Kick-off: household robot vacuum and mop

Our retail customers want a robot that sweeps, vacuums and wipes hard floors and rugs in one pass while the owner is out. We plan for 100,000 a year.

It works among furniture. It has to turn round inside a 370 mm circle, not counting soft bristles, and pass under a sofa with 125 mm of clearance. Owners carry it between floors, so it may weigh no more than 2.4 kg without water.

It needs room for at least 300 ml of dust and 350 ml of water. Both are emptied or filled without tools. Water must not drip while the robot is parked or carried level. The fan is rated at 20 kPa. One charge lasts 3 hours in quiet mode. It drives at 0.25 m/s or more, crosses mat edges 5 mm high, and sweeps dirt from along the skirting board on at least one side.

It maps rooms and keeps its place in the dark. It stops at stairs and when it is lifted. A push of 5 N, on the body or on its highest point, must register as a collision.

It uses our existing dock. Two sprung contacts, 73 mm apart, press up against the robot's underside 50 mm behind its foremost point and supply 20 V. The dock's infrared beacon sits about 50 mm above the floor.

The environment is indoor: hair, grit, fine dust and damp. IEC 60335-2-2 applies to the robot and IEC 62133-2 to its battery.

We are a small-appliance maker with our own assembly lines and toolroom. Around us are suppliers for castings, wire goods, electronics, plastics, sheet metal, rubber, turned parts, motors, packaging and printing.

# The design

**What the floor asks of it**

I take 2.1 kg dry, 0.43 kg of water and some dust, so the wheels see up to 26 N. The worst steady drag is a wet cloth on a rug. If a quarter of the weight drags at a friction of 0.6 and the rest rolls at 0.1, that is about 6 N. The other loads are hair round the brushes, grit in the air path and knocks of 5 N.

**A round body, with a turret**

A square-fronted body would sweep corners better. Inside a 370 mm circle, though, a square front 320 mm wide could reach only 93 mm ahead of the axle, and the battery alone reaches 102 mm. I choose a round body with a largest radius of 160.4 mm. The axle lies 5 mm behind its centre, so it sweeps a circle of 331 mm.

A camera would keep the top flat but fails in the dark. A laser scanner needs a clear view over the body. The body is 75 mm high, the beam looks out between 85 and 99 mm, and the cap ends at 110 mm.

**Dust in the middle, water behind**

One combined box at the rear would be simpler to handle, but coarse dirt would then travel through a long duct. I put the bin directly above the roller, where a 74 x 14.5 mm throat leads straight into it. The upper part holds 171 x 79 x 25.6 mm = 346 ml and the sump behind the roller 171 x 31 x 17.4 mm = 92 ml. Filter, inlet and finger wells leave about 380 ml.

The tank slides in from the rear, below the blower, with a wing rising on each side of it. The pan holds about 260 ml after ramps and ribs. Each wing adds 1,850 mm² x 47.5 mm = 88 ml, so the total is about 430 ml. With a filler in the left wing alone, the right one would trap up to 88 ml of air and leave 342 ml. So each wing has a plugged hole in its top, and both are opened for filling. The battery lies in front of the axle as a counterweight.

**Wheels that swing about their motors**

A gearmotor in line with the wheel would lie where the roller turns: a 24.4 mm motor on the axle reaches 12 mm behind it, and the roller's front is already within that. So the motor lies ahead of the wheel, on the pivot of a 48 mm arm. When the wheel drops 25 mm the motor only turns in place, and its leads hardly move.

Three spur stages, 12:44, 12:46 and 13:50, give 54:1. At 0.2 N m and 90 rpm the wheel takes 1.9 W, and the motor gives about 2.2 W of its rated 4 W. Two wheels push with 2 x 0.2 / 0.0325 = 12 N against the 6 N needed. The bridges limit each wheel to 0.4 N m. That puts 27 N on the last gear's teeth, about 26 MPa in acetal, which yields at about 65 MPa; the teeth's life is to be tested.

The 5 mm steel axle runs in a bronze bush and in the gearbox lid. With 13 N at the tyre, 7.8 mm from the middle of the bush, it bends at 8 MPa. In normal running the arm rests on its upper stop, so the housing carries the weight. An extension spring pushes the wheel down over dips; I estimate 7 N at the tyre, to be tested. At full drop a lever presses a switch and the drives stop.

**Roller, side brush and scanner**

The roller motor cannot go inside the roller, because the tube's bore is 19 mm and the 12 W motor measures 27.7 mm. It lies ahead of the roller and drives it through 6.1:1. At 0.05 N m and 1,200 rpm the roller takes 6.3 W, about 7.3 W at the motor. The controller cuts it off at 0.17 N m. Two bronze bushes carry the driven end and a 623 ball bearing the idle end. Silicone fins press 0.4 mm into the floor.

One side brush stands at the right front. Its tufts reach 69 mm from its axis, which is 46 mm beyond the rim toward the front corner, but only about 3 mm beyond the flank. Its 40:1 gearmotor gives 0.03 N m, or 0.44 N at the tips. The scanner turns its own head at 330 rpm with 0.003 N m.

**Air and water that stay in their ways**

Air goes past a flap into the bin, through foam and a pleated filter, down under the blower and out through the left flank. The filter gasket's seats lean 4 degrees, so it meets its seat only near the end of the bin's way down and does not scrape all the way. The blower is a bought 50 W unit with its own bearings and driver.

A gravity drip would go on wetting the floor at the dock. Instead, an air pump presses on the closed tank, and six valves in its floor open at 1.5 kPa. Standing level, 64 mm of water gives only 0.6 kPa.

**Feeling walls, stairs and sofas**

The bumper slides 4 mm, and its two switches trip after 1.3 mm. The return spring's two arms, each 38 mm long, 4 mm wide and 0.4 mm thick, add 0.6 N by then. The switches bring the total to about 1.5 N before friction. The turret cap rocks on its front pillars. A 5 N push from the front at its top, 25 mm above the pivot, puts 125 / 53.4 = 2.3 N on a switch under the rear pillar. Four infrared sensors look down for stairs.

**How the pieces are made**

At this volume nearly every shape is injection moulded. Chassis, shells, bin and tank are ABS, with main walls of 1.5 to 2 mm and draft on the tall ones. Side slides form grilles, ports, windows and cross holes. The roller guard is polycarbonate for its spring latches, and the gears are acetal. The 12-tooth motor pinions are hobbed brass. Axles are headed from wire, which forms their hexagons without cutting. The roller tube is sawn from extrusion, charging pads are stamped, foam seals are die-cut and silicone seals are pressed. Tyres and brush hub are moulded over hard cores, so nothing can slip off.

Motors, blower, scanner, pump, valves, switches, sensors, bearings, pins and battery are bought.

**Power and leads**

The pack holds 14.4 V x 3.2 Ah = 46 Wh, behind a 12 A fuse and a main switch. All the peaks together reach 9.7 A. One board lies over the battery bay, with sockets along its edges. Looms run low round the wheel housings in three clips a side, below the spring levers. The scanner's leads have a loop so that the top can be lifted.

**Building and servicing it**

Pads, cliff sensors and wheel housings go on the chassis first. Each finished wheel drive is pushed up from below and held by its cover. Roller drive, caster, brush motor, ducts, pump, board and blower follow. The top shell arrives with turret, scanner, lid and buttons, and eight screws from below close it. Bumper, battery, roller, guard, brush, tank and bin come last.

The owner lifts out the bin, pulls out the tank and unlatches the guard by hand. Two screws open the battery hatch.

**Check against the brief**

- Sweeping, vacuuming and wiping in one pass: to be tested, once the cloth is drawn.
- Turning circle 370 mm: met, 331 mm for the body and 348 mm over the side brush's rubber arms.
- Height 125 mm: met, 110 mm.
- Mass 2.4 kg: to be weighed. 2.11 kg is specified, which leaves 0.29 kg for the rear bumper and all else still to be drawn.
- Dust 300 ml: met, about 380 ml.
- Water 350 ml: met, about 430 ml when both plugs are open for filling.
- Emptying and filling without tools: met, the top lid swings open, and bin, bin lid, tank and plugs come away by hand.
- No dripping when level: missed. The water alone gives 0.6 against 1.5 kPa, but in the closed tank 3 °C of warming adds about 1 kPa, 1.6 in all, and after mopping some pump pressure stays. Stood on edge, the water column can reach 225 mm, or 2.2 kPa, and the tank may drip. A fine bleed must let the pressure out at the top of the right wing, as in the left one the pump would drive water through it. It must be small enough for the pump to open the valves and too wide for a drop to plug; on edge it may leak too. In a tank filled to the brim the right wing also holds water up to its top, and the pump must not drive that out first.
- Suction 20 kPa: met as the blower's rating. Suction at the floor is to be tested.
- Three hours: missed at the drives' rated loads, to be tested at lighter ones. A new pack gives 46 / 15 = 3.1 h if the mean draw in quiet mode stays at 15 W. At rated load roller, wheels and scanner alone take 7.3 + 4.4 + 2 = 13.7 W, before motor losses, blower and board. Quiet mode must slow the roller, or the pack must grow. At full suction it is far shorter.
- Speed 0.25 m/s: met, 0.31 m/s.
- Mat edges of 5 mm: to be tested. The guard's front slopes up from 3 to 10 mm, but the caster roller is only 17 mm across. At such an edge it needs a push of 2.2 times its load, so with the wheels' 12 N it may carry about 5.5 N; its load must be worked out.
- Skirting boards: to be tested. On the right the tufts reach only about 3 mm beyond the flank, so the robot must run close along the wall.
- Mapping in the dark: met in principle by the laser; to be tested in homes.
- Stairs and lifting: missed in reverse; going forward and when lifted, sensors provided, to be tested. No cliff sensor lies behind the axle, so the robot must not back toward stairs. A fall could hurt someone below, so two more sensors must look down past the tank's rear edge and stop the robot while the mop cloth still has floor under it.
- Collisions of 5 N: missed from behind, where there is no bumper, and on the turret from behind or the side, where its cap does not press the switch. On the bumper, and on the turret from the front, they are to be tested. A second sprung bumper with switches must cover the rear half, let out the tank and the exhaust air, and stand no wider than the front one, or the side brush loses the wall. The turret cap must be kept from lifting at all three pillars, with a switch for each, set clear of the scanner; a push from behind shares the 2.3 N between two, so each must trip at no more than 1 N.
- Dock: met. The pads are 20 x 13 mm at 73 mm centres, 49.9 mm behind the nose, and feed a 20 V charger input, and the beacon window spans 43 to 63 mm above the floor.
- Both standards: to be tested.

The main weak spot is the tail. There is no rear wheel, and a full tank brings the centre of mass back to about the axle; the rear bumper will move it further. The mop cloth, in the 4.5 mm under the tank, then carries the tail. That stays open: the load on the cloth must be worked out, and weight moved forward or rollers set under the tail if it is too much. The wheel gearboxes have no seals beyond their closed, greased cases. They must be run in hair, grit and damp, and get a seal at the axle if any comes in.

I have yet to draw the mop cloth and its hook strip, the tank's bleed, the rear cliff sensors, the rear bumper and the turret's two further switches; the model that follows has none of them. All of them hold up its release, the cliff sensors first.

design.py (build123d, millimetres) builds the pieces and their assembly, and ends with product, the parts list, where each made piece names the folder of its shop programs. Its other words: bodies: what moves as one, the first standing still; joins: how the copies of a body hold; joints: a tree, each at 0 in the pose drawn; stops: copies that meet at the end of a range; couples: gears, screws, belts and cables; followers: pushed along until they touch; rolls: how it runs on the floor; springs: their two ends; cables: drawn only; order: each copy with the way it comes from, and how far; show: about six seconds of the product at work; along: threaded on before the wire is fixed; bends: pressed aside as the other moves; limbs: a latch, tab or flap that bends as part of its piece; yearly: how many are made in a year; spec: the ratings, loads, sizes and flows of such a product; drives: what moves each axis. Part 1 of 4:

FILE: design.py
"""Robot vacuum and mop. The nose points to -y, the robot's left is +x; the wheels are at the top of their travel."""

from functools import cache
from math import acos, asin, atan2, cos, degrees, dist, pi, radians, sin, sqrt, tan

from build123d import *


# Moulding
WALL, COVER_WALL, THIN_WALL = 2, 1.8, 1.5
DRAFT, DEEP_DRAFT, LEAST_DRAFT = 1, 0.6, 0.55
WINDOW_LEAN, SHUT_OFF, STEP_LEAN = 4, 5, 10  # where the mould's halves slide shut on each other: in windows, beside straps and hooks, and at steps in a rim
CORNER_R, THIN_CORNER_R, RIB_ROOT_R = 1, 0.8, 0.5  # in the inside corners of walls, of thin walls and of ribs
GAP, LEAD_IN = 0.45, 0.4  # round a cover in its pocket; at the mouth of a fit
BIG_PILOT, BIG_CLEAR, BIG_HEAD, BIG_BOSS = 2.3, 3.3, 6.2, 6.2  # thread-forming screw 2.9
SMALL_PILOT, SMALL_CLEAR, SMALL_HEAD, SMALL_BOSS = 1.8, 2.6, 4.7, 5  # thread-forming screw 2.2
Z_EAR, EAR = 31, 1.6  # the ears of the units that stand on the deck

# Body
BODY_R, FRONT_R, RIM_R = 159.5, 148, 157.3
Z_ROOT, Z_BELLY, Z_SKIRT, Z_DECK, Z_SEAT, Z_FRONT_WALL, Z_TOP = 6, 11, 20.7, 23, 25, 33, 75
BELLY_Y, BELLY_FLAT_R, BELLY_BLEND, BELLY_SLOPE = 22, 116, 10, 0.21
EDGE_Y, EDGE_R = 3, 142.7  # where the belly ends inside the bumper strip
SHOULDER = (142.5, 5.5), (165, 18)
LABEL = -31.5, 31.5, -46.5, -7.5
VENT_HOLES = (9.5, -49), (78, -10.5), (-92.5, 26.5)
NOSE_PANEL_X, SCOOP = 23, ((-73, 10), (-64, 18))  # the sunk panel round the caster; the blend in front of the left wheel cover
SOCKET_AT, SOCKET_D, Z_SOCKET = (30.5, -127), 12.5, 26
SHELL_SCREWS = (-49, -124), (49, -124), (111.5, -75.5), (-27.5, -52), (-110, 65), (110, 65), (-39, 143), (39, 143)
SHELL_TUBE_D, Z_SHELL_SCREW = 7.2, 55
GRILLE_Y, GRILLE_Z, GRILLE_PITCH, GRILLE_COUNT, GRILLE_SLOT = 26, 27, (3.3, 6.7), (18, 7), (1.8, 4)

# Top
Z_LEDGE, Z_LEDGE_RIB, LEDGE_R, LEDGE_RIB_R, Z_FRONT_SKIRT = 70.3, 72.7, 139.3, 145.4, 62
Z_RECESS, LID_X, LID_REAR, LID_OPEN = 70.7, 95.3, 94, 138.6  # open, the lid leans on the turret
HINGE_Y, Z_HINGE, HINGE_X, STUB_D, STUB, HINGE_ROOM = -6, 72.85, 40, 4, 5, (6.3, 9.4)
WELL, FILTER_WAY_Y, Z_WELL = (-91, 91, 2.9, 85.8), 91.3, 50
MAGNET_AT, MAGNET = (82, 89.5), (5, 2)  # two pairs keep the lid, and with it the bin, down
PANEL, PANEL_SCREWS, Z_PANEL_BOSS = (-39.5, 39.5, -44, 2), ((-30, -20), (30, -20)), 69.5
BUTTONS, BUTTON_D, BUTTON_BAR_Y, Z_BUTTON_TIP = ((-12, -35), (12, -35)), 10, -17.5, 53.8
SCANNER_AT, COLLAR_R, Z_COLLAR, HEAD_R, Z_SCANNER_EAR, SCANNER_EAR_R = (0, -87), 41, 85, 29, 66, 45
TURRET_R, PILLAR_R, Z_CAP, Z_TURRET = 38.4, 34.5, 99, 110
TURRET_STEM_R, TURRET_GIVE, TURRET_PRESS, Z_TURRET_STEM = 36.1, 0.9, 0.25, 53.7  # the cap rocks on its two front pillars; the rear one rests on a switch on the board, which a hit of 5 N presses
PILLAR_PEG, PILLAR_RELIEF = (4.4, 2.3), 0.1  # the screws seat on the pegs, and leave the cap loose in the collar

# Bumper
BUMPER_R, BUMPER_END, BUMPER_TRAVEL = 159, 3, 4
Z_STRIP, Z_BUMPER, STRIP_R = 20, 22.7, 147.5
RIDGE_R, Z_RIDGE, RIDGE_ANGLE = 160.4, (25.5, 32.4), 87
STRIP_SCREW_R, STRIP_SCREW_ANGLES, Z_BUMPER_BOSS = 155.5, (-88, -52, -19.5, 19.5, 52, 88), 31
WINDOW_X, WINDOW_Z, WINDOW_R, FRAME_R = 25.5, (43, 63), 155.5, 154.3
FLANGE_R, HOOK_ANGLES = 143.3, (25, 45)
BUMP_ANGLE, BUMP_SWITCH_R, BUMP_GAP = 30, 147.8, 0.3  # the switches face outward, and trip after 1.3 of the bumper's 4
SWITCH_W, PLUNGER_W, PLUNGER, SWITCH_PRESS, SWITCH_TRAVEL = 6.4, 5, 4.4, 2, 4
SWITCH_EAR_Y, Z_SWITCH_EAR = 10, 6
LEAF_Y, LEAF_T, LEAF_Z, LEAF_ROOT, LEAF_ARM, LEAF_BEND, LEAF_R = -148.2, 0.4, (34.4, 38.4), 7, 38, 3, 2
LEAF_SCREW, LEAF_TAB, Z_LEAF_TAB = (0, -140), (7, 12), 41
RECEIVER_SCREWS, Z_RECEIVER = ((-11, -133), (11, -133)), 44
CLIFFS, CLIFF, Z_CLIFF = ((22.5, -143.7), (143, -34)), (26, 8.4), 20.3
CLIFF_ROOM = 3.6  # round each sensor in the bumper's strip, which also shifts sideways

# Nose
CASTER_AT, CASTER_R, CASTER_WELL_R, Z_CASTER_WELL, Z_CASTER_BOSS = (0, -121), 20.3, 21.3, 30, 41
TRAIL, CASTER_WHEEL, CASTER_PIN, STEM_D, Z_CASTER_TOP = 7, (17, 12, 20), (2.5, 28), 4, 28
CASTER_RIB = 9.4, 0.9
PAD_AT, PAD, Z_PAD, PAD_T = (36.5, -110.5), (20, 13), 11.4, 0.4
PAD_TAB_W, PAD_FOLD = 4, 3.2  # its two tabs are folded over the plinth's floor
HATCH, HATCH_SCREWS, Z_HATCH_SEAT = (-69, 75, -98.3, -58.5), ((-55, -102), (55, -102)), 16.8
HATCH_TABS, TAB, TAB_REACH, TAB_WINDOW = (-45, 45), 10, 1.5, (12, 8.6)
PACK, PACK_AT, Z_PACK, Z_BAY = (132, 37, 19), (0, -78.5), 20.5, 39.8  # four 18650 cells
LEAD_WAY, Z_PACK_LEAD = 11, 17.5  # the pack's lead lies under it, and lets it come out of the bay before the plug is pulled
BOARD, BOARD_R, BOARD_T, Z_BOARD = (-75, 75, -116, -30), 126, 1.6, 47
BOARD_SCREWS = (-62, -91), (62, -91), (-62, -64), (62, -64), (0, -95), (0, -44)
SOCKETS = {"battery": (70.8, -78.5), "dock": (-4, -111), "receiver": (12, -111), "left sensors": (54, -103), "right sensors": (-54, -103), "left wheel": (69, -46), "right wheel": (-69, -46),
           "blower": (52, -35), "scanner": (33, -35), "roller": (-29, -35), "pump": (-43, -35), "speaker": (-54, -35), "brush": (-69, -77)}

# Side brush
BRUSH_AT, BRUSH_ANGLE, HUB_R, Z_HUB, ARM_END, DROOP, TUFT = (-95, -99.5), 101, 12.5, (11.5, 21), (31, 5), 40, (3.4, 2.2, 32)
TUFT_ROOT, TUFT_TRAIL = 5, 15
DISH = (20, Z_DECK), (31, 16.3), (38, 12.7), (46, 10.5)
BRUSH_MOTOR, BRUSH_EARS, BRUSH_SQUARE, Z_BRUSH_SQUARE = (5, 23), ((-17, 30), (16, -2), (16, 38)), 4.5, 15.5
CORE_R, CORE_KEY = (4.2, 5.4), (11.2, 2)  # the hub's hard core: its ring, its body, and the keys in the rubber

# Gears, which run in silicone grease: (teeth, module, profile shift)
PINION, FIRST_WHEEL, FIRST_PINION = (12, 0.5, 0.3), (44, 0.5, -0.3), (12, 0.6, 0.3)
SECOND_WHEEL, SECOND_PINION, OUTPUT_WHEEL = (46, 0.6, -0.3), (13, 0.6, 0.3), (50, 0.6, -0.3)
IDLER, ROLLER_WHEEL = (34, 0.6, -0.3), (20, 0.6, 0.3)
BACKLASH, GEAR_ROOM, GEAR_PIN, GEAR_HUB_R = 0.07, 0.65, (2, 12), 2.8
GATE_R, OUTPUT_GATE_R, DRIVE_GATE_R = 2.3, 3.8, 4.7  # where the gears are gated; a groove in the lid clears what is left
PIN_BOSS_R, Z_PIN_BOSS, PIN_PRESS, LONG_PIN = 2.1, 4, 0.02, 14  # the pins stand in bosses; the wheel's second one goes deeper, into a boss behind the plate
LID_LUG = 1.4, 1.8  # lugs that centre a lid in its case: thickness and height
PLATE, INNER_GEARS, LAST_STAGE, OUTER_GEARS, CASE_DEPTH, PIN_FOOT = 1.8, (2.2, 6.2), (2.1, 6.4), (6.9, 10.9), 11.3, 0.55  # from the motor's face outward
PINION_WIDTH, BOND = 4.3, 0.03  # the pinions are bonded to their shafts with retaining compound
# The faces of the 370 and 385 motors: (shaft, boss, screw spacing, screw), and their screws: (thread, length, head, its height)
WHEEL_FACE, ROLLER_FACE = (2, 6.4, 17, (3, 5, 5.6, 2.4)), (2.3, 10, 16, (2.5, 5, 5, 2.1))
MOTOR_THREAD_DEPTH, MOTOR_EDGE_R = 4, 1

# Wheels
TYRE_R, TYRE_W, TYRE_X, LUGS, LUG, LUG_ANGLE, RIM_OUT_R = 32.5, 17, 98, 18, 2, 12, 28
PIVOT, ARM_X, FIRST_GEAR_ANGLE, WHEEL_TRAVEL = (-42.5, 29.5), 116.5, 30, 25
ARM_EARS = (22, 21), (17.5, -10.5), (56, -17)
ARM_LUGS = (1, 60, 170), (1, 240, 280), (3, -100, 100)  # (lobe, from, to)
HUB_FACE_R, HUB_DISH = 22, (11, 2.55)  # the ring on the wheel's outer face; the room for the axle's clip
WHEEL_MOTOR, SLEEVE_R, SLEEVE, SLEEVE_DRAFT, ARM_STUB = (24.4, 31), 13.6, 23, 0.8, (6, 2.3)
AXLE_D, AXLE_HEX, AXLE_SEAT_D, AXLE_TIP_D, AXLE_BUSH = 5, 4.25, 5.6, 4, (8, 8)
LEVER, LEVER_W, FINGER_R, FINGER = 35.5, 8, 34, (3.6, 7)
SPRING_D, SPRING_WIRE, SPRING_FREE, SPRING_EYE, ANCHOR_Y = 5.5, 0.6, 34, (1.6, 1.8), 19
WELL_X, WELL_Y = (96.5, 117, 132.4), (-32.4, 23.5, 40)
COVER_X, COVER_Y, Z_COVER, Z_COVER_LEDGE = 68, (-65, -28, -15.5), 10.5, 14.6
COVER_SCREWS = ((90, -20.5), 13), ((90, -67), 18.1), ((128, -56.5), 21.4)  # with the height of the head's seat
HOOD_FRONT, Z_HOOD, HOOD_EARS, HOOD_POST = -57.5, 55.2, ((104, -63), (110, 45.5)), (138, -15)
HOOD_CORNER_R, DOME_ROOM, DOME_WALL = 1.3, 1.3, 1.6
DROP_SWITCH_X = 122
LOOM_X, LOOM_Y, LOOM_CLIPS, Z_LOOM_CLIP = 135, -60.5, ((12, -25), 114), (36.5, 52)  # the looms pass low round each wheel housing, in three clips

# Roller
ROLLER_AT, ROLLER_X, TUBE, SLEEVE_BORE, SLEEVE_BODY_R, FIN_R, FINS, FIN_TWIST = (22, 18), 72, (22, 1.5), 21.5, 12.3, 18.4, 8, 90  # the fins press 0.4 into the floor, and more as the tyres give
GUARD, Z_GUARD, MOUTH, BAR_X, BAR_W = (-79, 87, -5.5, 55.6), 13, (-73.8, 73.8, 5, 38.5), 23.5, 3
GUARD_SOLE = (-5.5, 11), (3, 10), (16, 3), (40.1, 3), (40.3, 6.2), (53, 6.2), (55.6, 11)
GUARD_LEDGE, LEDGE_DEPTH, GUARD_WALL = (-76.3, 76.3, 1.1, 38.5), 0.5, 1.6
GUARD_SCREWS, GUARD_TABS, LATCH_X = tuple((x, 46.5) for x in (-66, -23.5, 23.5, 66)), (-30, 30), 41.5
LIP_X = 72.2
LIP_PROFILE = (40.4, 0), (41.2, 0), (41.2, 5.4), (43.6, 5.4), (43.6, 6.2), (40.4, 6.2)
CHAMBER_R, CHAMBER_X, THROAT, Z_THROAT = 19.8, (-75.5, 86.7), (-37, 37, 24.5, 39), 40.4
CHAMBER_EARS, Z_LOW_EAR = ((-20, -3.2), (20, -3.2), (-60, 47.5), (60, 47.5)), 21
ROLLER_MOTOR_AT, ROLLER_MOTOR, CASE_X, CLUSTER_ANGLE = (-14.3, 39.3), (27.7, 38), -79.6, -44.5
CASE_EARS, CASE_SCREWS = ((-9.4, 9.4), (39.6, -11)), ((-86, 38.5), (-86, 46.5))
CASE_LUGS, SADDLE_X, STRAP_W, STRAP_SCREW_Y = ((0, 30, 230), (1, 55, 75), (1, 200, 290)), -58, 13, -33.6  # the motor lies in a saddle, under a strap
PLUG_RELIEF = 0.3
DRIVE_D, DRIVE_SEAT_D, DRIVE_TIP_D, DRIVE_HEX, DRIVE_BUSH, TIP_BUSH, PLUG_FLANGE = 6, 5.4, 5, 7, (10, 6), (8, 3), (30, 1.5)

# Bin and air
BIN, BIN_STEP_Y, Z_BIN_STEP, Z_BIN, Z_BIN_LID = (-87, 87, 3, 85), 51, 42.4, 69.5, 71.5
FILTER_X, FILTER_Z, FILTER_DEPTH, FILTER_RIM, FILTER_Y, PLEATS = (-74, 22), (30, 67.5), 10, 4, 85.05, 24
BIN_FOOT_R, NOTCH_LEAN, NOTCH_GAP = 4, 3.2, 0.2  # the front edge of the bin's sump; the sides of its notch, and their gap to the filter frame
FILTER_FLANGE = 2.7, 4.9  # from the frame's rear face; its front bears on the bin's guides
FILTER_LEAN = 4  # of the gasket's two seats: they meet only in the last 14 of the bin's way down
Z_INLET_RIM, FLAP_Y, FLAP_T, FLAP_X, FLAP_REACH = 53.4, 20.9, 1.2, 40.7, 19.9
FLAP_PIN, KNUCKLE_R, KNUCKLE_W = (2, 90), 2.1, 5
BIN_SEAL = 1.25, 2.8, 1.8  # its bead and its bore, from the bin's outside, and its height
DUCT_Y, Z_INLET_FOOT, Z_INLET, Z_PLENUM, Z_EXHAUST = (87.1, 97.2), 26.4, 68, 36.8, 62
BLOWER_AT, BLOWER_R, Z_BLOWER, BLOWER_EYE_D, BLOWER_EAR_R, BLOWER_EARS, Z_BLOWER_EAR = (9, 126.5), 28, (38.2, 68), 26, 32.5, (5, 145, 200), 40
SPOUT, SPOUT_Y, PLENUM_R, EXHAUST_R, EXHAUST_STOP = (26.5, 36, 42, 57), 98.3, 20, RIM_R - 0.4, (132, 79.5)
INLET_EARS, EXHAUST_EARS = ((-78, 92), (-33.5, 104)), ((43.5, 101.3), (124, 69))
PUMP_AT, PUMP_EARS, SPEAKER_AT, SPEAKER_EAR = (-126, 75), ((9, 10), (-8, -11)), (-141, 44), (9, 0)

# Tank
TANK_R, TANK_FRONT, Z_TANK, Z_WELD, Z_WING = 160, 59, 4.5, 20.7, 70
RAMP_Y, TANK_FLAT_X, TANK_SIDE_SLOPE = 78, 103, 0.31
TONGUE_X, BULKHEAD, BULKHEAD_T = 50, ((108, 100), (140, 83.4)), 2.3
Z_RAIL, RAIL_X = (67.7, 67.2), 47.3  # front and rear
NOZZLES, NOZZLE_SEAT_D, NOZZLE_D = ((33.6, 88), (89, 110), (36, 138)), 10, 4
NOZZLE_SEAT, NOZZLE_TOP = 2, 2.7  # a duckbill valve in each nozzle holds 150 mm of water until the pump presses
TANK_DIMPLE, HONEYCOMB, GRIP, GRIP_PITCH = (111, 88), 20, (36, 149, 157), 3
PORT_AT, PORT_D, VALVE_SEAT, FILL_AT, FILL_D, FILL_TAB = (-101, 60), 7, 3.1, (72, 119), 16, (14, -20)
CATCH_AT, CATCH_REACH, CATCH_W, CATCH_T, CATCH_BITE, WING_PAD_AT = (98, 52), 18, 8, 1.6, 1.3, (56, 147.3)


def polar(r, angle, about=(0, 0)):
    return about[0] + r * cos(radians(angle)), about[1] + r * sin(radians(angle))


def bearing_of(a, b):
    return degrees(atan2(b[1] - a[1], b[0] - a[0]))


def pairs(*points):
    """Each point, and its mirror image on the robot's right."""
    return [(side * p[0], p[1]) for p in points for side in (1, -1)]


def shifted(points, by):
    return [(x + by[0], y + by[1]) for x, y in points]


def centres(a, b):
    return (a[0] + b[0]) * a[1] / 2


def tip_r(gear):
    return gear[1] * (gear[0] / 2 + 1 + gear[2])


# The wheel's gear train, in the plane of its arm: the motor at the origin, the axle along +x
FIRST_AT = polar(centres(PINION, FIRST_WHEEL), FIRST_GEAR_ANGLE)
ARM = FIRST_AT[0] + sqrt((centres(FIRST_PINION, SECOND_WHEEL) + centres(SECOND_PINION, OUTPUT_WHEEL)) ** 2 - FIRST_AT[1] ** 2)
AXLE_AT = ARM, 0
SECOND_AT = polar(centres(FIRST_PINION, SECOND_WHEEL), bearing_of(FIRST_AT, AXLE_AT), FIRST_AT)
ARM_RISE = 90 - degrees(acos((TYRE_R - PIVOT[1]) / ARM))
ARM_SWING = ARM_RISE - 90 + degrees(acos((TYRE_R - WHEEL_TRAVEL - PIVOT[1]) / ARM))
WHEEL_Y = polar(ARM, ARM_RISE, PIVOT)[0]
ARM_LOBES = [(at, tip_r(gear) + GEAR_ROOM) for at, gear in (((0, 0), PINION), (FIRST_AT, FIRST_WHEEL), (SECOND_AT, SECOND_WHEEL), (AXLE_AT, OUTPUT_WHEEL))]
SPRING_X, Z_SPRING = ARM_X + CASE_DEPTH + COVER_WALL / 2, PIVOT[1] + LEVER
SPRING_START = PIVOT[0] + SPRING_EYE[1] + SPRING_EYE[0] / 2 - SPRING_WIRE
SPRING_FITTED = ANCHOR_Y - SPRING_START
Z_HOOD_TOP = Z_HOOD + COVER_WALL
LEVER_STOP_Y = PIVOT[0] + (Z_HOOD_TOP - PIVOT[1]) * tan(radians(ARM_SWING)) + LEVER_W / 2 / cos(radians(ARM_SWING))
DROP_SWITCH = DROP_SWITCH_X, PIVOT[0] + FINGER_R * sin(radians(ARM_SWING)) + FINGER[0] / 2 + PLUNGER - SWITCH_PRESS

# The roller's gear train, with its motor at the origin
CLUSTER_AT = polar(centres(PINION, FIRST_WHEEL), CLUSTER_ANGLE)
DRIVE_AT = ROLLER_AT[0] - ROLLER_MOTOR_AT[0], ROLLER_AT[1] - ROLLER_MOTOR_AT[1]
TO_IDLER, FROM_IDLER, TO_DRIVE = centres(FIRST_PINION, IDLER), centres(IDLER, ROLLER_WHEEL), dist(CLUSTER_AT, DRIVE_AT)
IDLER_AT = polar(TO_IDLER, bearing_of(CLUSTER_AT, DRIVE_AT) + degrees(acos((TO_IDLER**2 + TO_DRIVE**2 - FROM_IDLER**2) / (2 * TO_IDLER * TO_DRIVE))), CLUSTER_AT)
CASE_LOBES = [((0, 0), 11.2)] + [(at, tip_r(gear) + GEAR_ROOM) for at, gear in ((CLUSTER_AT, FIRST_WHEEL), (IDLER_AT, IDLER), (DRIVE_AT, ROLLER_WHEEL))]

DEEP_PIN_FOOT = PIN_FOOT + GEAR_PIN[1] - LONG_PIN
STRIP_SCREWS = [polar(STRIP_SCREW_R, angle - 90) for angle in STRIP_SCREW_ANGLES]
CLIFF_PLACES = [Pos(*p) * Rot(0, 0, bearing_of((0, 0), p) + 90) for p in pairs(*CLIFFS)]
SCANNER_SCREWS = pairs(polar(SCANNER_EAR_R, 35), polar(SCANNER_EAR_R, -35))
PILLARS = pairs(polar(PILLAR_R, -30))
TURRET_TILT = [-degrees(PILLAR_RELIEF / (BIG_BOSS / 2)), degrees(TURRET_PRESS / (TURRET_STEM_R - PILLARS[0][1]))]
BUMP_PLACES = [Rot(0, 0, side * BUMP_ANGLE) * Pos(0, -BUMP_SWITCH_R) for side in (1, -1)]
STRAP_SCREW = SADDLE_X, STRAP_SCREW_Y
FLAP_AT = FLAP_Y, Z_INLET_RIM + FLAP_T
FLAP_OPEN = degrees(asin((Z_BIN - FLAP_AT[1]) / FLAP_REACH))
BLOWER_SCREWS = [polar(BLOWER_EAR_R, angle) for angle in BLOWER_EARS]
DECK_SCREWS = [*shifted(BRUSH_EARS, BRUSH_AT), *INLET_EARS, *EXHAUST_EARS, *shifted(PUMP_EARS, PUMP_AT), *shifted([SPEAKER_EAR], SPEAKER_AT)]
Z_TANK_TOP = Z_WELD + COVER_WALL
FAR = 200


# Sketches


def outline(*corners):
    """A polygon; a third number rounds that corner."""
    with BuildSketch() as sketch:
        Polygon(*[c[:2] for c in corners], align=None)
        for corner in corners:
            if len(corner) > 2 and corner[2] > 0:
                fillet(sketch.vertices().sort_by_distance((*corner[:2], 0))[0], corner[2])
    return sketch.sketch


def oblong(x0, x1, y0, y1, r=0, grow=0):
    x0, x1, y0, y1, r = x0 - grow, x1 + grow, y0 - grow, y1 + grow, max(r + grow, 0) if r else 0
    return outline((x0, y0, r), (x1, y0, r), (x1, y1, r), (x0, y1, r))


def centred(size, r=0, grow=0, at=(0, 0)):
    return oblong(at[0] - size[0] / 2, at[0] + size[0] / 2, at[1] - size[1] / 2, at[1] + size[1] / 2, r, grow)


def discs(points, d):
    with BuildSketch() as sketch:
        with Locations(*points):
            Circle(d / 2)
    return sketch.sketch


def disc(r, at=(0, 0)):
    return discs([at], 2 * r)


def slot(a, b, width):
    with BuildSketch() as sketch:
        SlotCenterPoint(((a[0] + b[0]) / 2, (a[1] + b[1]) / 2), b, width)
    return sketch.sketch


def hexagon(across_flats):
    with BuildSketch() as sketch:
        RegularPolygon(across_flats / 2, 6, major_radius=False)
    return sketch.sketch


def contour(*steps):
    """A closed line through the points; a pair of points is an arc through the first to the second."""
    edges, here = [], steps[0]
    for step in (*steps[1:], steps[0]):
        if isinstance(step[0], tuple):
            edges.append(Edge.make_three_point_arc(here, *step))
        elif dist(here, step) > 1e-6:
            edges.append(Edge.make_line(here, step))
        here = step[1] if isinstance(step[0], tuple) else step
    with BuildSketch() as sketch:
        add(Face(Wire(edges)))
    return sketch.sketch


def grown(sketch, by):
    with BuildSketch() as larger:
        add(sketch)
        if by:
            offset(amount=by, kind=Kind.INTERSECTION)
    return larger.sketch


def united(*sketches):
    with BuildSketch() as whole:
        for sketch in sketches:
            add(sketch)
    return whole.sketch


def both_sides(sketch):
    with BuildSketch() as whole:
        add(sketch)
        mirror(about=Plane.YZ)
    return whole.sketch


def sector(a0, a1):
    """A wedge about the middle of the body; angles from the nose toward the left."""
    return outline((0, 0), *[polar(2 * FAR, a - 90) for a in (a0, (a0 + a1) / 2, a1)])


def teeth(gear):
    """Involute teeth at 20 degrees, one of them on +x."""
    count, module, shift = gear
    pitch, pressure = count * module / 2, radians(20)
    base, tip, root = pitch * cos(pressure), tip_r(gear), pitch - module * (1.25 - shift)
    involute = lambda angle: tan(angle) - angle
    half = lambda r: degrees((module * (radians(90) + 2 * shift * tan(pressure)) - BACKLASH) / (2 * pitch) + involute(pressure) - involute(acos(min(base / r, 1))))
    low, steps = max(base, root), []
    middle = (low + tip) / 2
    for k in range(count):
        at = lambda r, side: polar(r, 360 * k / count + side * half(r))
        steps += [at(root, -1), at(low, -1), (at(middle, -1), at(tip, -1)), at(tip, 1), (at(middle, 1), at(low, 1)), at(root, 1)]
    return contour(*steps)


# Features


def tapered(sketch, z0, z1, draft=DRAFT, plane=Plane.XY, r=0):
    """The sketch at z0, narrowing by its draft toward z1, where r rounds its edge."""
    way, solids = (1 if z1 > z0 else -1), []
    for face in sketch.faces():
        solid = Solid.extrude(Pos(0, 0, z0) * face, (0, 0, z1 - z0))
        if draft:
            sides = [f for f in solid.faces() if abs(f.normal_at().Z) < 0.5]
            solid = solid.draft(sides, Plane((0, 0, z0), z_dir=(0, 0, way)), draft)
        if r:
            solid = solid.fillet(r, solid.faces().sort_by(Axis((0, 0, 0), (0, 0, way)))[-1].edges())
        solids.append(plane.location * solid)
    return solids


def boss(sketch, z0, z1, draft=DRAFT, plane=Plane.XY, r=0):
    add(tapered(sketch, z0, z1, draft, plane, r))


def pocket(sketch, z0, z1, draft=DRAFT, plane=Plane.XY, r=0):
    add(tapered(sketch, z0, z1, draft, plane, r), mode=Mode.SUBTRACT)


def roots(builder, z, way=1):
    """The edges along which walls rise from a floor at z; with way -1, along which they hang from a ceiling."""
    faces = builder.faces()
    floors = {edge for face in faces.filter_by(Plane.XY) if abs(face.center().Z - z) < 1e-4 and face.normal_at().Z * way > 0 for edge in face.edges()}
    return ShapeList(edge for face in faces for edge in face.edges() if edge in floors and (face.center().Z - z) * way > 1e-4)


def round_feet(builder, z, way=1, r=RIB_ROOT_R):
    """Fillets the feet of the round bosses that stand free on a floor at z."""
    edges = [edge for face in builder.faces().filter_by(Plane.XY) if abs(face.center().Z - z) < 1e-4 for edge in face.edges()]
    free = lambda foot: all(foot.distance_to(edge) > 2 * r for edge in edges if edge != foot and edge.distance_to(foot.arc_center) > foot.radius - 0.1)
    fillet([foot for foot in roots(builder, z, way).filter_by(GeomType.CIRCLE) if foot.is_closed and free(foot)], r)


def rim_of_floor(room):
    """The edges along which a room's floor, of one face or of several, meets its walls."""
    floor = room.faces().filter_by(lambda face: face.normal_at().Z < -0.5)
    return [edge for edge in floor.edges() if sum(edge in face.edges() for face in floor) == 1]


def edges_but(builder, z):
    """All edges but those of the rim at z."""
    return builder.edges().filter_by(lambda edge: abs(edge.center().Z - z) > 1e-4)


def pad(sketch, z0, z1, plane=Plane.XY, mode=Mode.ADD):
    extrude(plane.offset(z0) * sketch, amount=z1 - z0, dir=plane.z_dir, mode=mode)


def cut(sketch, z0, z1, plane=Plane.XY):
    pad(sketch, z0, z1, plane, Mode.SUBTRACT)


def keep(sketch, z0, z1, plane=Plane.XY):
    pad(sketch, z0, z1, plane, Mode.INTERSECT)


def turn(sketch, at=(0, 0), mode=Mode.ADD):
    """Revolves a sketch in (radius, z) about an upright axis."""
    revolve(Pos(*at) * (Plane.XZ * sketch), Axis((*at, 0), (0, 0, 1)), mode=mode)


def pilots(points, z0, z1, small=True):
    """Cored holes for thread-forming screws that enter at z0."""
    pocket(discs(points, SMALL_PILOT if small else BIG_PILOT), z0, z1, LEAST_DRAFT if abs(z1 - z0) > 6 else 0)


def screw_bosses(points, z0, z1, small=True, depth=None):
    """Bosses that stand at z0 and take a thread-forming screw at z1."""
    boss(discs(points, (SMALL_BOSS if small else BIG_BOSS) + abs(z1 - z0) * 0.02), z0, z1, DEEP_DRAFT)
    pilots(points, z1, z1 + (depth or (6 if small else 9)) * (1 if z0 > z1 else -1), small)


def ears(points, z, toward, small=True, thick=EAR):
    """Screw ears, each reaching back to its point in toward."""
    for point, root in zip(points, toward):
        pad(slot(root, point, 6 if small else 7), z, z + thick)
    cut(discs(points, SMALL_CLEAR if small else BIG_CLEAR), z, z + thick)


def lead_in(r, z, way, at=(0, 0), size=LEAD_IN):
    """A chamfer at the mouth of a bore that runs from z along way."""
    turn(outline((0, z), (r + size, z), (r - 0.1, z + way * (size + 0.1)), (0, z + way * (size + 0.1))), at, Mode.SUBTRACT)


def press_seat(d, z0, z1, at=(0, 0), land=5.6):
    """A bore that grips on a land in its middle, and opens to both ends."""
    r, middle, flare = d / 2, (z0 + z1) / 2, (z1 - z0 - land) / 2 * tan(radians(2 * DRAFT))
    turn(outline((0, z0), (r + flare, z0), (r, middle - land / 2), (r, middle + land / 2), (r + flare, z1), (0, z1)), at, Mode.SUBTRACT)


ACROSS = Plane.YZ  # sketches in (y, z), depth along +x
ALONG = Plane.XZ  # sketches in (x, z), depth along -y


# Chassis and bottom covers


@cache
def belly(lift=0):
    """All that lies above the belly's skin, or above a face parallel to it."""
    z, flat, cone = Z_BELLY + lift, BELLY_FLAT_R - BELLY_BLEND, BELLY_FLAT_R + BELLY_BLEND
    rise = BELLY_BLEND * BELLY_SLOPE
    with BuildPart() as part:
        turn(contour((0, z), (flat, z), ((BELLY_FLAT_R, z + rise / 4), (cone, z + rise)), (FAR, z + (FAR - BELLY_FLAT_R) * BELLY_SLOPE), (FAR, 90), (0, 90)), (0, BELLY_Y))
    return part.part


@cache
def dish(lift=0, side=-1):
    """The hollow in which the side brush's arms turn."""
    flat, cone, blend, rim = [(r, z + lift) for r, z in DISH]
    with BuildPart() as part:
        turn(contour((0, flat[1]), flat, cone, (blend, rim), (rim[0], 0), (0, 0)), (-side * BRUSH_AT[0], BRUSH_AT[1]))
    return part.part


def hollows(lift=0):
    (y0, z0), (y1, z1) = shifted(SCOOP, (0, lift))
    with BuildPart() as scoop:
        add(dish(lift, 1))
        keep(outline((y0, 1), (y0, z0), (y1, z1), (y1, 1)), HATCH[1] + WALL + 0.5, FAR, ACROSS)
    return [dish(lift), scoop.part]


@cache
def skin(lift=0):
    with BuildPart() as part:
        add(belly(lift))
        add(hollows(lift), mode=Mode.SUBTRACT)
    return part.part


def behind_shoulders(grow=0):
    (x0, y0), (x1, y1) = [(x, y - grow * 1.15) for x, y in SHOULDER]
    return outline((x0, y0), (x1, y1), (x1, FAR), (-x1, FAR), (-x1, y1), (-x0, y0))


def wing_bay(grow=0):
    """The room for the tank's left wing, behind the bulkhead."""
    (x0, y0), (x1, y1) = BULKHEAD
    return grown(outline((TONGUE_X, FAR), (TONGUE_X, y0, CORNER_R), (x0, y0), (x1, y1), (FAR, y1), (FAR, FAR)), grow)


def belly_plan(grow=0):
    return (disc(EDGE_R + grow, (0, EDGE_Y)) + (disc(RIM_R + grow) & behind_shoulders(grow))) & oblong(-FAR, FAR, -FAR, TANK_FRONT - 0.5 + grow)


def cover_plan():
    """The left wheel cover's pocket, run out through the belly's edge."""
    front, _, rear = COVER_Y
    return outline((COVER_X, rear, 2), (COVER_X, front, 2), (131, front), (138, -54), (WELL_X[2], -49.5), (WELL_X[2], -37), (WELL_X[1], -35), (WELL_X[1], WELL_Y[0]), (WELL_X[0], WELL_Y[0]), (WELL_X[0], rear))


def wheel_pocket():
    front, step, _ = COVER_Y
    return outline((COVER_X, step), (COVER_X, front, 2), (131, front), (138, -54), (WELL_X[2], -49.5), (WELL_X[2], WELL_Y[1]), (WELL_X[1], WELL_Y[1]), (WELL_X[1], WELL_Y[2]), (WELL_X[0], WELL_Y[2]), (WELL_X[0], step))


def hood_plan(grow=0, r=0):
    """The room in which the left wheel and its arm swing; r rounds the inside of its wall's corners."""
    inner, step, outer, wide = WELL_X[0] + 0.3, WELL_X[1] - 0.3, WELL_X[2] - 0.3, r and r + COVER_WALL
    return grown(outline((inner, HOOD_FRONT, r), (120.5, HOOD_FRONT, r), (124, -49.2, wide), (outer, -49.2, r), (outer, WELL_Y[1] - 0.3, r), (step, WELL_Y[1] - 0.3, wide), (step, WELL_Y[2] - 0.3, r), (inner, WELL_Y[2] - 0.3, r)), grow)


def bulge(lift=0):
    """The belly's swelling under the roller's drive gear."""
    y, low = ROLLER_AT[0], 6.8 + lift
    return contour((y - 13, Z_BELLY + lift + 0.5), ((y, low), (y + 13, Z_BELLY + lift + 0.5)))


def latch_holes():
    return both_sides(oblong(LATCH_X - 9.9, LATCH_X + 9.9, -10.7, -1.5) + slot((LATCH_X, -9.7), (LATCH_X, -9.2), 15))


def chassis_humps():
    """The walls round all that opens to the underside, and the ribs between them."""
    with BuildPart() as ground:  # just under the floor's face
        pad(disc(RIM_R), 0, Z_FRONT_WALL)
        add(belly(WALL - 0.03), mode=Mode.SUBTRACT)
    with BuildSketch() as well:  # with rounded inside corners
        add(grown(wheel_pocket(), WALL + THIN_WALL))
        offset(amount=-THIN_WALL)
    tubes = lambda points: tapered(discs(points, SHELL_TUBE_D + 2 * THIN_WALL), Z_ROOT, Z_SHELL_SCREW + WALL, DEEP_DRAFT)
    ribs = [centred((1.5, GUARD[2] - HATCH[3] - 2), at=(x, (GUARD[2] + HATCH[3]) / 2)) for x in (SADDLE_X, -14, 14, -SADDLE_X)]
    for walls, r in (
        (tapered(both_sides(well.sketch & disc(FRONT_R - 1)), Z_ROOT, Z_SEAT), CORNER_R),
        (tapered(oblong(*HATCH, 2, WALL), Z_ROOT, Z_BAY + WALL, r=CORNER_R + WALL), CORNER_R),
        (tapered(disc(CASTER_WELL_R + WALL, CASTER_AT), Z_ROOT, Z_CASTER_WELL + WALL, r=CORNER_R + WALL), CORNER_R),
        (tubes(SHELL_SCREWS[:4]), THIN_CORNER_R),
        (tapered(united(*ribs, centred((2 * COVER_X - 2, 1.5), at=(0, COVER_Y[1] - 5))), Z_BELLY + 1, Z_LOW_EAR, DEEP_DRAFT), RIB_ROOT_R),
    ):
        with BuildPart() as humps:
            add(ground.part)
            add(walls)
            fillet(humps.edges(Select.NEW), r)
            keep(disc(FRONT_R - 0.5), Z_ROOT, Z_TOP)
        add(humps.part)
    add(tubes(SHELL_SCREWS[4:]))
    boss(disc(SOCKET_D / 2 + THIN_WALL, SOCKET_AT), Z_ROOT, Z_SOCKET + WALL, r=THIN_CORNER_R + THIN_WALL)
    boss(both_sides(oblong(COVER_X, WELL_X[0] - 1, COVER_Y[1] - 1, COVER_Y[2], 2, WALL)), Z_ROOT, Z_COVER_LEDGE + WALL)
    boss(oblong(*GUARD, 0, WALL + 0.4), Z_ROOT, Z_GUARD + WALL)
    boss(discs(pairs(HOOD_POST), 10), Z_ROOT, Z_SEAT)
    boss(discs(HATCH_SCREWS, 12.5), Z_ROOT, Z_HATCH_SEAT + EAR + WALL)
    boss(discs(pairs(COVER_SCREWS[1][0]), 12.5), Z_ROOT, COVER_SCREWS[1][1] + EAR + WALL)


def switch_guides(gap):
    """The plan of two ribs that keep a switch from turning about its screw."""
    return both_sides(oblong(SWITCH_W / 2 + gap, SWITCH_W / 2 + gap + 1.8, 0.5, 6))


def chassis_bosses():
    """What the drives, ducts and boards are screwed to."""
    screw_bosses(pairs(HOOD_EARS[0]), Z_DECK, Z_EAR, small=False)
    screw_bosses(pairs(HOOD_EARS[1]), Z_ROOT, Z_EAR, small=False, depth=17)
    screw_bosses(CHAMBER_EARS, Z_GUARD, Z_LOW_EAR, small=False)
    screw_bosses(CASE_SCREWS, Z_ROOT, Z_LOW_EAR, small=False, depth=8.3)
    screw_bosses(shifted(BRUSH_EARS, BRUSH_AT), Z_ROOT, Z_EAR)
    screw_bosses(pairs(CATCH_AT), Z_ROOT, Z_SEAT, depth=12)
    screw_bosses(pairs(polar(BUMP_SWITCH_R - SWITCH_EAR_Y, BUMP_ANGLE - 90)), Z_ROOT, Z_FRONT_WALL + Z_SWITCH_EAR, depth=14)
    boss(united(*[place * switch_guides(-0.1) for place in BUMP_PLACES]), Z_DECK - 5, Z_FRONT_WALL + 5, DEEP_DRAFT)
    boss(both_sides(oblong(LEAF_TAB[0] / 2 - 0.1, LEAF_TAB[0] / 2 + 1.8, LEAF_Y + 0.5, LEAF_Y + 5)), Z_DECK, Z_LEAF_TAB + 2, DEEP_DRAFT)
    screw_bosses([STRAP_SCREW], Z_ROOT, Z_EAR, small=False, depth=16)
    boss(centred((2, 20), at=(SADDLE_X, ROLLER_MOTOR_AT[0])), Z_BELLY + 1, Z_EAR - 0.5, DEEP_DRAFT)
    cut(disc(ROLLER_MOTOR[0] / 2, ROLLER_MOTOR_AT), SADDLE_X - 2, SADDLE_X + 2, ACROSS)
    screw_bosses(shifted([SPEAKER_EAR], SPEAKER_AT), Z_ROOT, Z_EAR, depth=13)
    screw_bosses([*INLET_EARS, *EXHAUST_EARS, *shifted(PUMP_EARS, PUMP_AT)], Z_DECK, Z_EAR)
    screw_bosses(shifted(BLOWER_SCREWS, BLOWER_AT), Z_DECK, Z_BLOWER_EAR, small=False, depth=15)
    screw_bosses(BOARD_SCREWS[:-1], Z_BAY, Z_BOARD, depth=5.7)
    screw_bosses(BOARD_SCREWS[-1:], Z_ROOT, Z_BOARD, depth=20)
    screw_bosses([LEAF_SCREW], Z_CASTER_WELL, Z_LEAF_TAB, depth=8)
    screw_bosses(RECEIVER_SCREWS, Z_CASTER_WELL, Z_RECEIVER, depth=12)
    boss(disc(4, CASTER_AT), Z_CASTER_WELL, Z_CASTER_BOSS)
    boss(centred((7, 2.4), at=(SHELL_SCREWS[3][0], HATCH[3] + WALL)), Z_ROOT, Z_BAY, DEEP_DRAFT)
    boss(both_sides(centred((4, 2.4), at=(HOOD_EARS[1][0], WELL_Y[2] + WALL))), Z_ROOT, Z_SEAT - 0.2, DEEP_DRAFT)
    for points, seat in [(HATCH_SCREWS, Z_HATCH_SEAT), *[(pairs(at), seat) for at, seat in COVER_SCREWS]]:
        boss(discs(points, BIG_BOSS + 0.3), seat + EAR, seat + 10.3)

def make_chassis():
    pods = united(*[place * centred(CLIFF, 2, 1.7) for place in CLIFF_PLACES])
    tongue = disc(BODY_R) & oblong(-TONGUE_X, TONGUE_X, BULKHEAD[0][1], FAR)
    deck = united(disc(FRONT_R), disc(RIM_R) & behind_shoulders(), pods, tongue) - both_sides(wing_bay())
    with BuildSketch() as bulkhead:
        add([both_sides(wing_bay(BULKHEAD_T)) & disc(RIM_R - 0.6), tongue - disc(BODY_R - BULKHEAD_T), tongue & both_sides(wing_bay(BULKHEAD_T))])
        add(both_sides(wing_bay()), mode=Mode.SUBTRACT)
        fillet(bulkhead.vertices().filter_by(lambda corner: abs(corner.X) < TONGUE_X - 1).group_by(Axis.Y)[-1], CORNER_R)
    with BuildPart() as room:
        boss(belly_plan(-WALL), Z_SEAT, Z_ROOT)
        add(belly(WALL), mode=Mode.INTERSECT)
        fillet(rim_of_floor(room), CORNER_R)
        add(hollows(WALL), mode=Mode.SUBTRACT)
    with BuildPart() as hull:
        pad(disc(FAR), Z_DECK, Z_SEAT)
        boss(belly_plan(), Z_DECK, Z_ROOT)
        fillet(roots(hull, Z_DECK, -1).sort_by(SortBy.LENGTH)[-2:], CORNER_R)  # along the front and the rear
        add(skin(), mode=Mode.INTERSECT)
    with BuildPart() as wheel_wells:
        boss(both_sides(wheel_pocket()), Z_ROOT, Z_DECK)
        ceilings = wheel_wells.edges().group_by(Axis.Z)[-1]
        fillet(ceilings.filter_by(lambda edge: edge.center().Y < COVER_Y[0] + 1 or abs(edge.center().X) < COVER_X + 1), CORNER_R)
    with BuildPart() as underneath:
        pad(disc(FAR), 0, Z_DECK)
        add(hull.part, mode=Mode.SUBTRACT)
    with BuildPart() as chassis:
        pad(deck, Z_ROOT, Z_SEAT)
        # front wall with the cliff sensors' pods, and the bulkhead that the tank slides along
        boss(((disc(FRONT_R) - disc(FRONT_R - WALL)) & oblong(-FAR, FAR, -FAR, SHOULDER[0][1])) + pods, Z_SEAT, Z_FRONT_WALL)
        fillet(roots(chassis, Z_SEAT).filter_by(GeomType.CIRCLE).filter_by(lambda edge: abs(edge.radius - FRONT_R + WALL) < 0.1), CORNER_R)
        boss(bulkhead.sketch, Z_SEAT, Z_WING + 0.3, DEEP_DRAFT)
        fillet(roots(chassis, Z_SEAT).filter_by(lambda edge: edge.center().Y > TANK_FRONT and edge.length > 10), RIB_ROOT_R)
        add(room.part, mode=Mode.SUBTRACT)
        chassis_humps()
        chassis_bosses()
        add(underneath.part, mode=Mode.SUBTRACT)
        for z in (Z_BELLY + WALL, Z_SEAT, Z_CASTER_WELL + WALL, Z_BAY + WALL):
            round_feet(chassis, z)
        for z in (Z_GUARD + WALL, Z_COVER_LEDGE + WALL):
            fillet(roots(chassis, z).filter_by(Axis.X).filter_by(lambda edge: edge.length > 20), CORNER_R)
        for side in (1, -1):
            cut(outline((BULKHEAD[0][1] + 1, Z_RAIL[0]), (TANK_R - 6, Z_RAIL[1]), (TANK_R - 6, Z_TOP), (BULKHEAD[0][1] + 1, Z_TOP)), side * (RAIL_X - 0.6), side * (TONGUE_X + 1), ACROSS)
        pocket(centred((4.8, 8), at=(PORT_AT[0], BULKHEAD[0][1])), Z_TOP, PORT_AT[1] - 2.2)
        # charging pads' plinths and the swelling under the roller drive
        for at in pairs(PAD_AT):
            with BuildPart(mode=Mode.PRIVATE) as plinth:
                boss(centred(PAD, 1, 3.2, at), Z_BELLY + 8, Z_PAD, 21)
                add(skin(WALL / 2), mode=Mode.SUBTRACT)
            add(plinth.part)
            pocket(centred(PAD, 0, 2, at) & oblong(-FAR, FAR, -FAR, HATCH[2] - WALL - 0.5), Z_BELLY + 10, Z_PAD + WALL, 18)
            cut(united(*[centred((1.2, PAD_TAB_W + 0.3), at=(at[0] + s * (PAD[0] / 2 - 0.2), at[1])) for s in (1, -1)]), Z_ROOT, Z_SEAT)
        pad(bulge(), -WELL_X[0], GUARD[0], ACROSS)
        # pockets for covers, wheels, battery, caster and guard
        add(wheel_wells.part, mode=Mode.SUBTRACT)
        pocket(both_sides(oblong(COVER_X, WELL_X[0] + 1, COVER_Y[1] - 3, COVER_Y[2]) & cover_plan().fuse(oblong(WELL_X[0] - 1, WELL_X[0] + 1, COVER_Y[1] - 3, COVER_Y[2]))), Z_ROOT, Z_COVER_LEDGE)
        cut(both_sides(hood_plan() + oblong(COVER_X + 8, WELL_X[0] + 1, HOOD_FRONT, COVER_Y[1] - 0.3)), Z_DECK - 1, Z_SEAT + 1)
        pocket(oblong(*HATCH, 2), Z_ROOT, Z_BAY, r=CORNER_R)
        boss(both_sides(centred((1.6, 2.2), at=(28, HATCH[3] - 0.3))), Z_BAY, Z_PACK, DEEP_DRAFT)  # ribs that locate the pack
        cut(centred((8.2, 20.6), 1, at=(SOCKETS["battery"][0] - 0.7, PACK_AT[1])), Z_BAY - 1, Z_BAY + WALL)
        pocket(disc(CASTER_WELL_R, CASTER_AT), Z_ROOT, Z_CASTER_WELL, r=CORNER_R)
        pocket(disc(SOCKET_D / 2, SOCKET_AT), Z_ROOT, Z_SOCKET, r=THIN_CORNER_R)
        pocket(oblong(*GUARD, 0, 0.4), Z_ROOT, Z_GUARD)
        for points, seat in ((HATCH_SCREWS, Z_HATCH_SEAT), (pairs(COVER_SCREWS[1][0]), COVER_SCREWS[1][1])):
            pocket(discs(points, 9.8), Z_ROOT, seat + EAR)
        for points, seat in [(HATCH_SCREWS, Z_HATCH_SEAT), *[(pairs(at), seat) for at, seat in COVER_SCREWS]]:
            cut(discs(points, BIG_PILOT), seat, seat + 10.3)
        # the roller's opening, with the ways for its drive, the guard's latches and the tabs of guard and hatch
        cut(oblong(*CHAMBER_X, ROLLER_AT[0] - CHAMBER_R - 0.2, ROLLER_AT[0] + CHAMBER_R + 0.2), Z_GUARD - 1, Z_GUARD + WALL)
        cut(oblong(CASE_X - 4, CHAMBER_X[0] + 1, -4, ROLLER_AT[0] + 13.1), Z_GUARD, Z_GUARD + WALL)
        cut(bulge(COVER_WALL), CASE_X - 14.5, GUARD[0], ACROSS)
        cut(latch_holes(), Z_ROOT, Z_GUARD + WALL)
        cut(both_sides(oblong(LATCH_X - 9.9, LATCH_X + 9.9, -12, -1.5)), Z_GUARD, Z_GUARD + WALL)
        for at in [*[(x, GUARD[3]) for x in GUARD_TABS], *[(x, HATCH[3]) for x in HATCH_TABS]]:
            pocket(centred(TAB_WINDOW, at=at), Z_BELLY + WALL, Z_BAY + WALL, -WINDOW_LEAN)
        # screw wells and through holes
        pocket(discs(SHELL_SCREWS, SHELL_TUBE_D), Z_ROOT, Z_SHELL_SCREW, DEEP_DRAFT)
        pocket(discs(pairs(HOOD_POST), 6.6), Z_ROOT, Z_DECK)
        cut(discs([*SHELL_SCREWS, *pairs(HOOD_POST)], BIG_CLEAR), Z_ROOT, Z_TOP)
        cut(disc(STEM_D / 2 + 0.1, CASTER_AT), Z_ROOT, Z_CASTER_BOSS)
        lead_in(STEM_D / 2 + 0.1, Z_CASTER_WELL, 1, CASTER_AT)
        cut(disc(4.2, BRUSH_AT) + discs(VENT_HOLES, 1.6) + both_sides(centred((7, 7), 1, at=(CATCH_AT[0], CATCH_AT[1] + CATCH_REACH))), Z_ROOT, Z_SEAT)
        pocket(united(*[place * centred(CLIFF, 2, 0.15) for place in CLIFF_PLACES]), Z_FRONT_WALL, Z_STRIP, DEEP_DRAFT)
        # the panel round the caster, the label's recess and the arrows at the latches
        with BuildPart(mode=Mode.PRIVATE) as panel:
            pad(oblong(-NOSE_PANEL_X, NOSE_PANEL_X, -EDGE_R + EDGE_Y - 1, HATCH[2] + 1), Z_ROOT, Z_DECK)
            add(belly(0.4), mode=Mode.SUBTRACT)
        add(panel.part, mode=Mode.SUBTRACT)
        cut(oblong(*LABEL, 2.5) + both_sides(outline((LATCH_X - 2, -22.5), (LATCH_X + 2, -22.5), (LATCH_X, -19))), Z_ROOT, Z_BELLY + 0.4)
    return chassis.part


def screw_cups(points, seat):
    """Sunk seats in a bottom cover."""
    pocket(discs(points, BIG_HEAD + 0.2), Z_ROOT, seat)
    cut(discs(points, BIG_CLEAR), Z_ROOT, seat + EAR)


def make_battery_hatch():
    x0, x1, y0, y1 = HATCH
    plan = oblong(*HATCH, 2, -GAP) - both_sides(oblong(COVER_X, FAR, COVER_Y[0], 0, 2, 0.2)) + discs(HATCH_SCREWS, 8.6)
    with BuildPart() as hatch:
        pad(plan, Z_ROOT, Z_BAY)
        add(skin(COVER_WALL), mode=Mode.SUBTRACT)
        boss(discs(HATCH_SCREWS, 8.6), Z_ROOT, Z_HATCH_SEAT + EAR)
        # ribs that carry the pack, and stops at its ends, with a way between them for its lead
        for side in (1, -1):
            y = PACK_AT[1] + side * (LEAD_WAY / 2 + 4)
            boss(united(*[centred((1.5, 8), at=(x, y)) for x in (-42, -14, 14, 42)]), Z_ROOT, Z_PACK, DEEP_DRAFT)
            boss(both_sides(centred((1.8, 8), at=(PACK[0] / 2 + 1.1, y))), Z_ROOT, Z_PACK + 4, DEEP_DRAFT)
        add(skin(), mode=Mode.INTERSECT)
        for x in HATCH_TABS:
            pad(outline((y1 - 3, Z_BELLY + 1), (y1 - GAP, Z_BELLY + 1), (y1 - GAP, Z_BELLY + WALL + 0.1), (y1 + TAB_REACH, Z_BELLY + WALL + 0.1), (y1 + TAB_REACH, 14.7), (y1 - 2.9, 14.7)), x - TAB / 2, x + TAB / 2, ACROSS)
        screw_cups(HATCH_SCREWS, Z_HATCH_SEAT)
    return hatch.part


@cache
def cover_skin(lift=0):
    """The wheel cover stays flat further out than the belly, to clear the motor."""
    z = Z_COVER + lift
    with BuildPart() as part:
        turn(outline((0, z), (129, z, 12), (165, z + 13.5), (165, 90), (0, 90)), (0, BELLY_Y))
        add(dish(lift, 1), mode=Mode.SUBTRACT)
    return part.part


@cache
def make_left_wheel_cover():
    plan = (grown(cover_plan(), -GAP) & disc(EDGE_R, (0, EDGE_Y))) + discs([at for at, _ in COVER_SCREWS[1:]], 8.6)
    with BuildPart() as cover:
        pad(plan, Z_ROOT, Z_SEAT)
        add(cover_skin(COVER_WALL), mode=Mode.SUBTRACT)
        for at, seat in COVER_SCREWS:
            boss(disc(4.3, at), Z_ROOT, seat + EAR)
        # lower halves of the arm's two bearings
        boss(oblong(WELL_X[0] - 2.7, WELL_X[0] - GAP, PIVOT[0] - 13, PIVOT[0] + 13), Z_ROOT, Z_DECK, DEEP_DRAFT)
        boss(oblong(WELL_X[2] - 2.5, WELL_X[2] - GAP, PIVOT[0] - 5, PIVOT[0] + 5), Z_ROOT, PIVOT[1] - 0.3, DEEP_DRAFT)
        cut(disc(SLEEVE_R + 0.05, PIVOT), WELL_X[0] - 3, WELL_X[0], ACROSS)
        cut(disc(ARM_STUB[0] / 2 + 0.1, PIVOT), WELL_X[2] - 3, WELL_X[2], ACROSS)
        add(cover_skin(), mode=Mode.INTERSECT)
        for at, seat in COVER_SCREWS:
            screw_cups([at], seat)
    return cover.part


def other_hand(part, about):
    with BuildPart() as mirrored:
        mirror(part, about=about)
    return mirrored.part


def make_right_wheel_cover():
    return other_hand(make_left_wheel_cover(), Plane.YZ)


PAD_TAB_TOP = WALL + 2 * PAD_T
PAD_TAB_OPEN = PAD_TAB_TOP + PAD_FOLD + (0.75 * pi - 4) * PAD_T


def make_charging_pad(folded=True):
    """A plate with two tabs; the underside is at z = 0."""
    x, top = PAD[0] / 2, PAD_TAB_TOP
    fold = (x, top, 2 * PAD_T), (x - PAD_FOLD, top), (x - PAD_FOLD, top - PAD_T), (x - PAD_T, top - PAD_T, PAD_T)
    tab = fold if folded else ((x, PAD_TAB_OPEN), (x - PAD_T, PAD_TAB_OPEN))
    with BuildPart() as contact:
        pad(both_sides(outline((0, 0), (x, 0, 2 * PAD_T), *tab, (x - PAD_T, PAD_T, PAD_T), (0, PAD_T))), -PAD_TAB_W / 2, PAD_TAB_W / 2, ALONG)
        pad(centred((PAD[0] - 4 * PAD_T, PAD[1]), 1), 0, PAD_T)
    return contact.part


def make_cliff_sensor_case():
    """A cup of infrared-passing plastic that hangs in its pod by a flange."""
    with BuildPart() as case:
        boss(centred(CLIFF, 2, 0.1), Z_FRONT_WALL, Z_CLIFF, DEEP_DRAFT)
        pad(centred(CLIFF, 2, 1), Z_FRONT_WALL, Z_FRONT_WALL + 1.1)
        pocket(centred(CLIFF, 2, -1.1), Z_FRONT_WALL + 1.1, Z_CLIFF + 1.6, DEEP_DRAFT)
        cut(centred(CLIFF, 2, -1), Z_CLIFF, Z_CLIFF + 0.4)
    return case.part


# Top shell


def lid_plan(grow=0):
    front = HINGE_Y - HINGE_ROOM[0] - grow + GAP
    return outline((-LID_X - grow, front), (LID_X + grow, front), (LID_X + grow, LID_REAR + grow, 8 + grow), (-LID_X - grow, LID_REAR + grow, 8 + grow))


@cache
def shell_room(inset=0):
    """The inside of the top shell's flanks."""
    r = BODY_R - WALL - inset
    with BuildPart() as room:
        turn(outline((0, Z_SKIRT - 1), (r, Z_SKIRT - 1), (r - 0.7, Z_TOP - WALL, CORNER_R), (0, Z_TOP - WALL)))
    return room.part


def grille():
    with BuildSketch() as holes:
        with Locations((GRILLE_Y, GRILLE_Z)):
            with Locations(*[(i * GRILLE_PITCH[0], k * GRILLE_PITCH[1]) for i in range(GRILLE_COUNT[0]) for k in range(GRILLE_COUNT[1])]):
                SlotOverall(GRILLE_SLOT[1], GRILLE_SLOT[0], rotation=90)
    return holes.sketch


def top_ribs():
    with BuildSketch() as ribs:
        with GridLocations(28, 0, 10, 1):
            Rectangle(1.1, 2 * BODY_R)
        with GridLocations(0, 28, 1, 10):
            Rectangle(2 * BODY_R, 1.1)
        add(disc(LEDGE_R - 1) + (disc(BODY_R - WALL - 0.4) & oblong(-FAR, FAR, SHOULDER[1][1], FAR)), mode=Mode.INTERSECT)
        add(lid_plan(WALL) + centred((118, 100), 30, at=SCANNER_AT) + oblong(*PANEL) + discs(SHELL_SCREWS, 13), mode=Mode.SUBTRACT)
    return ribs.sketch
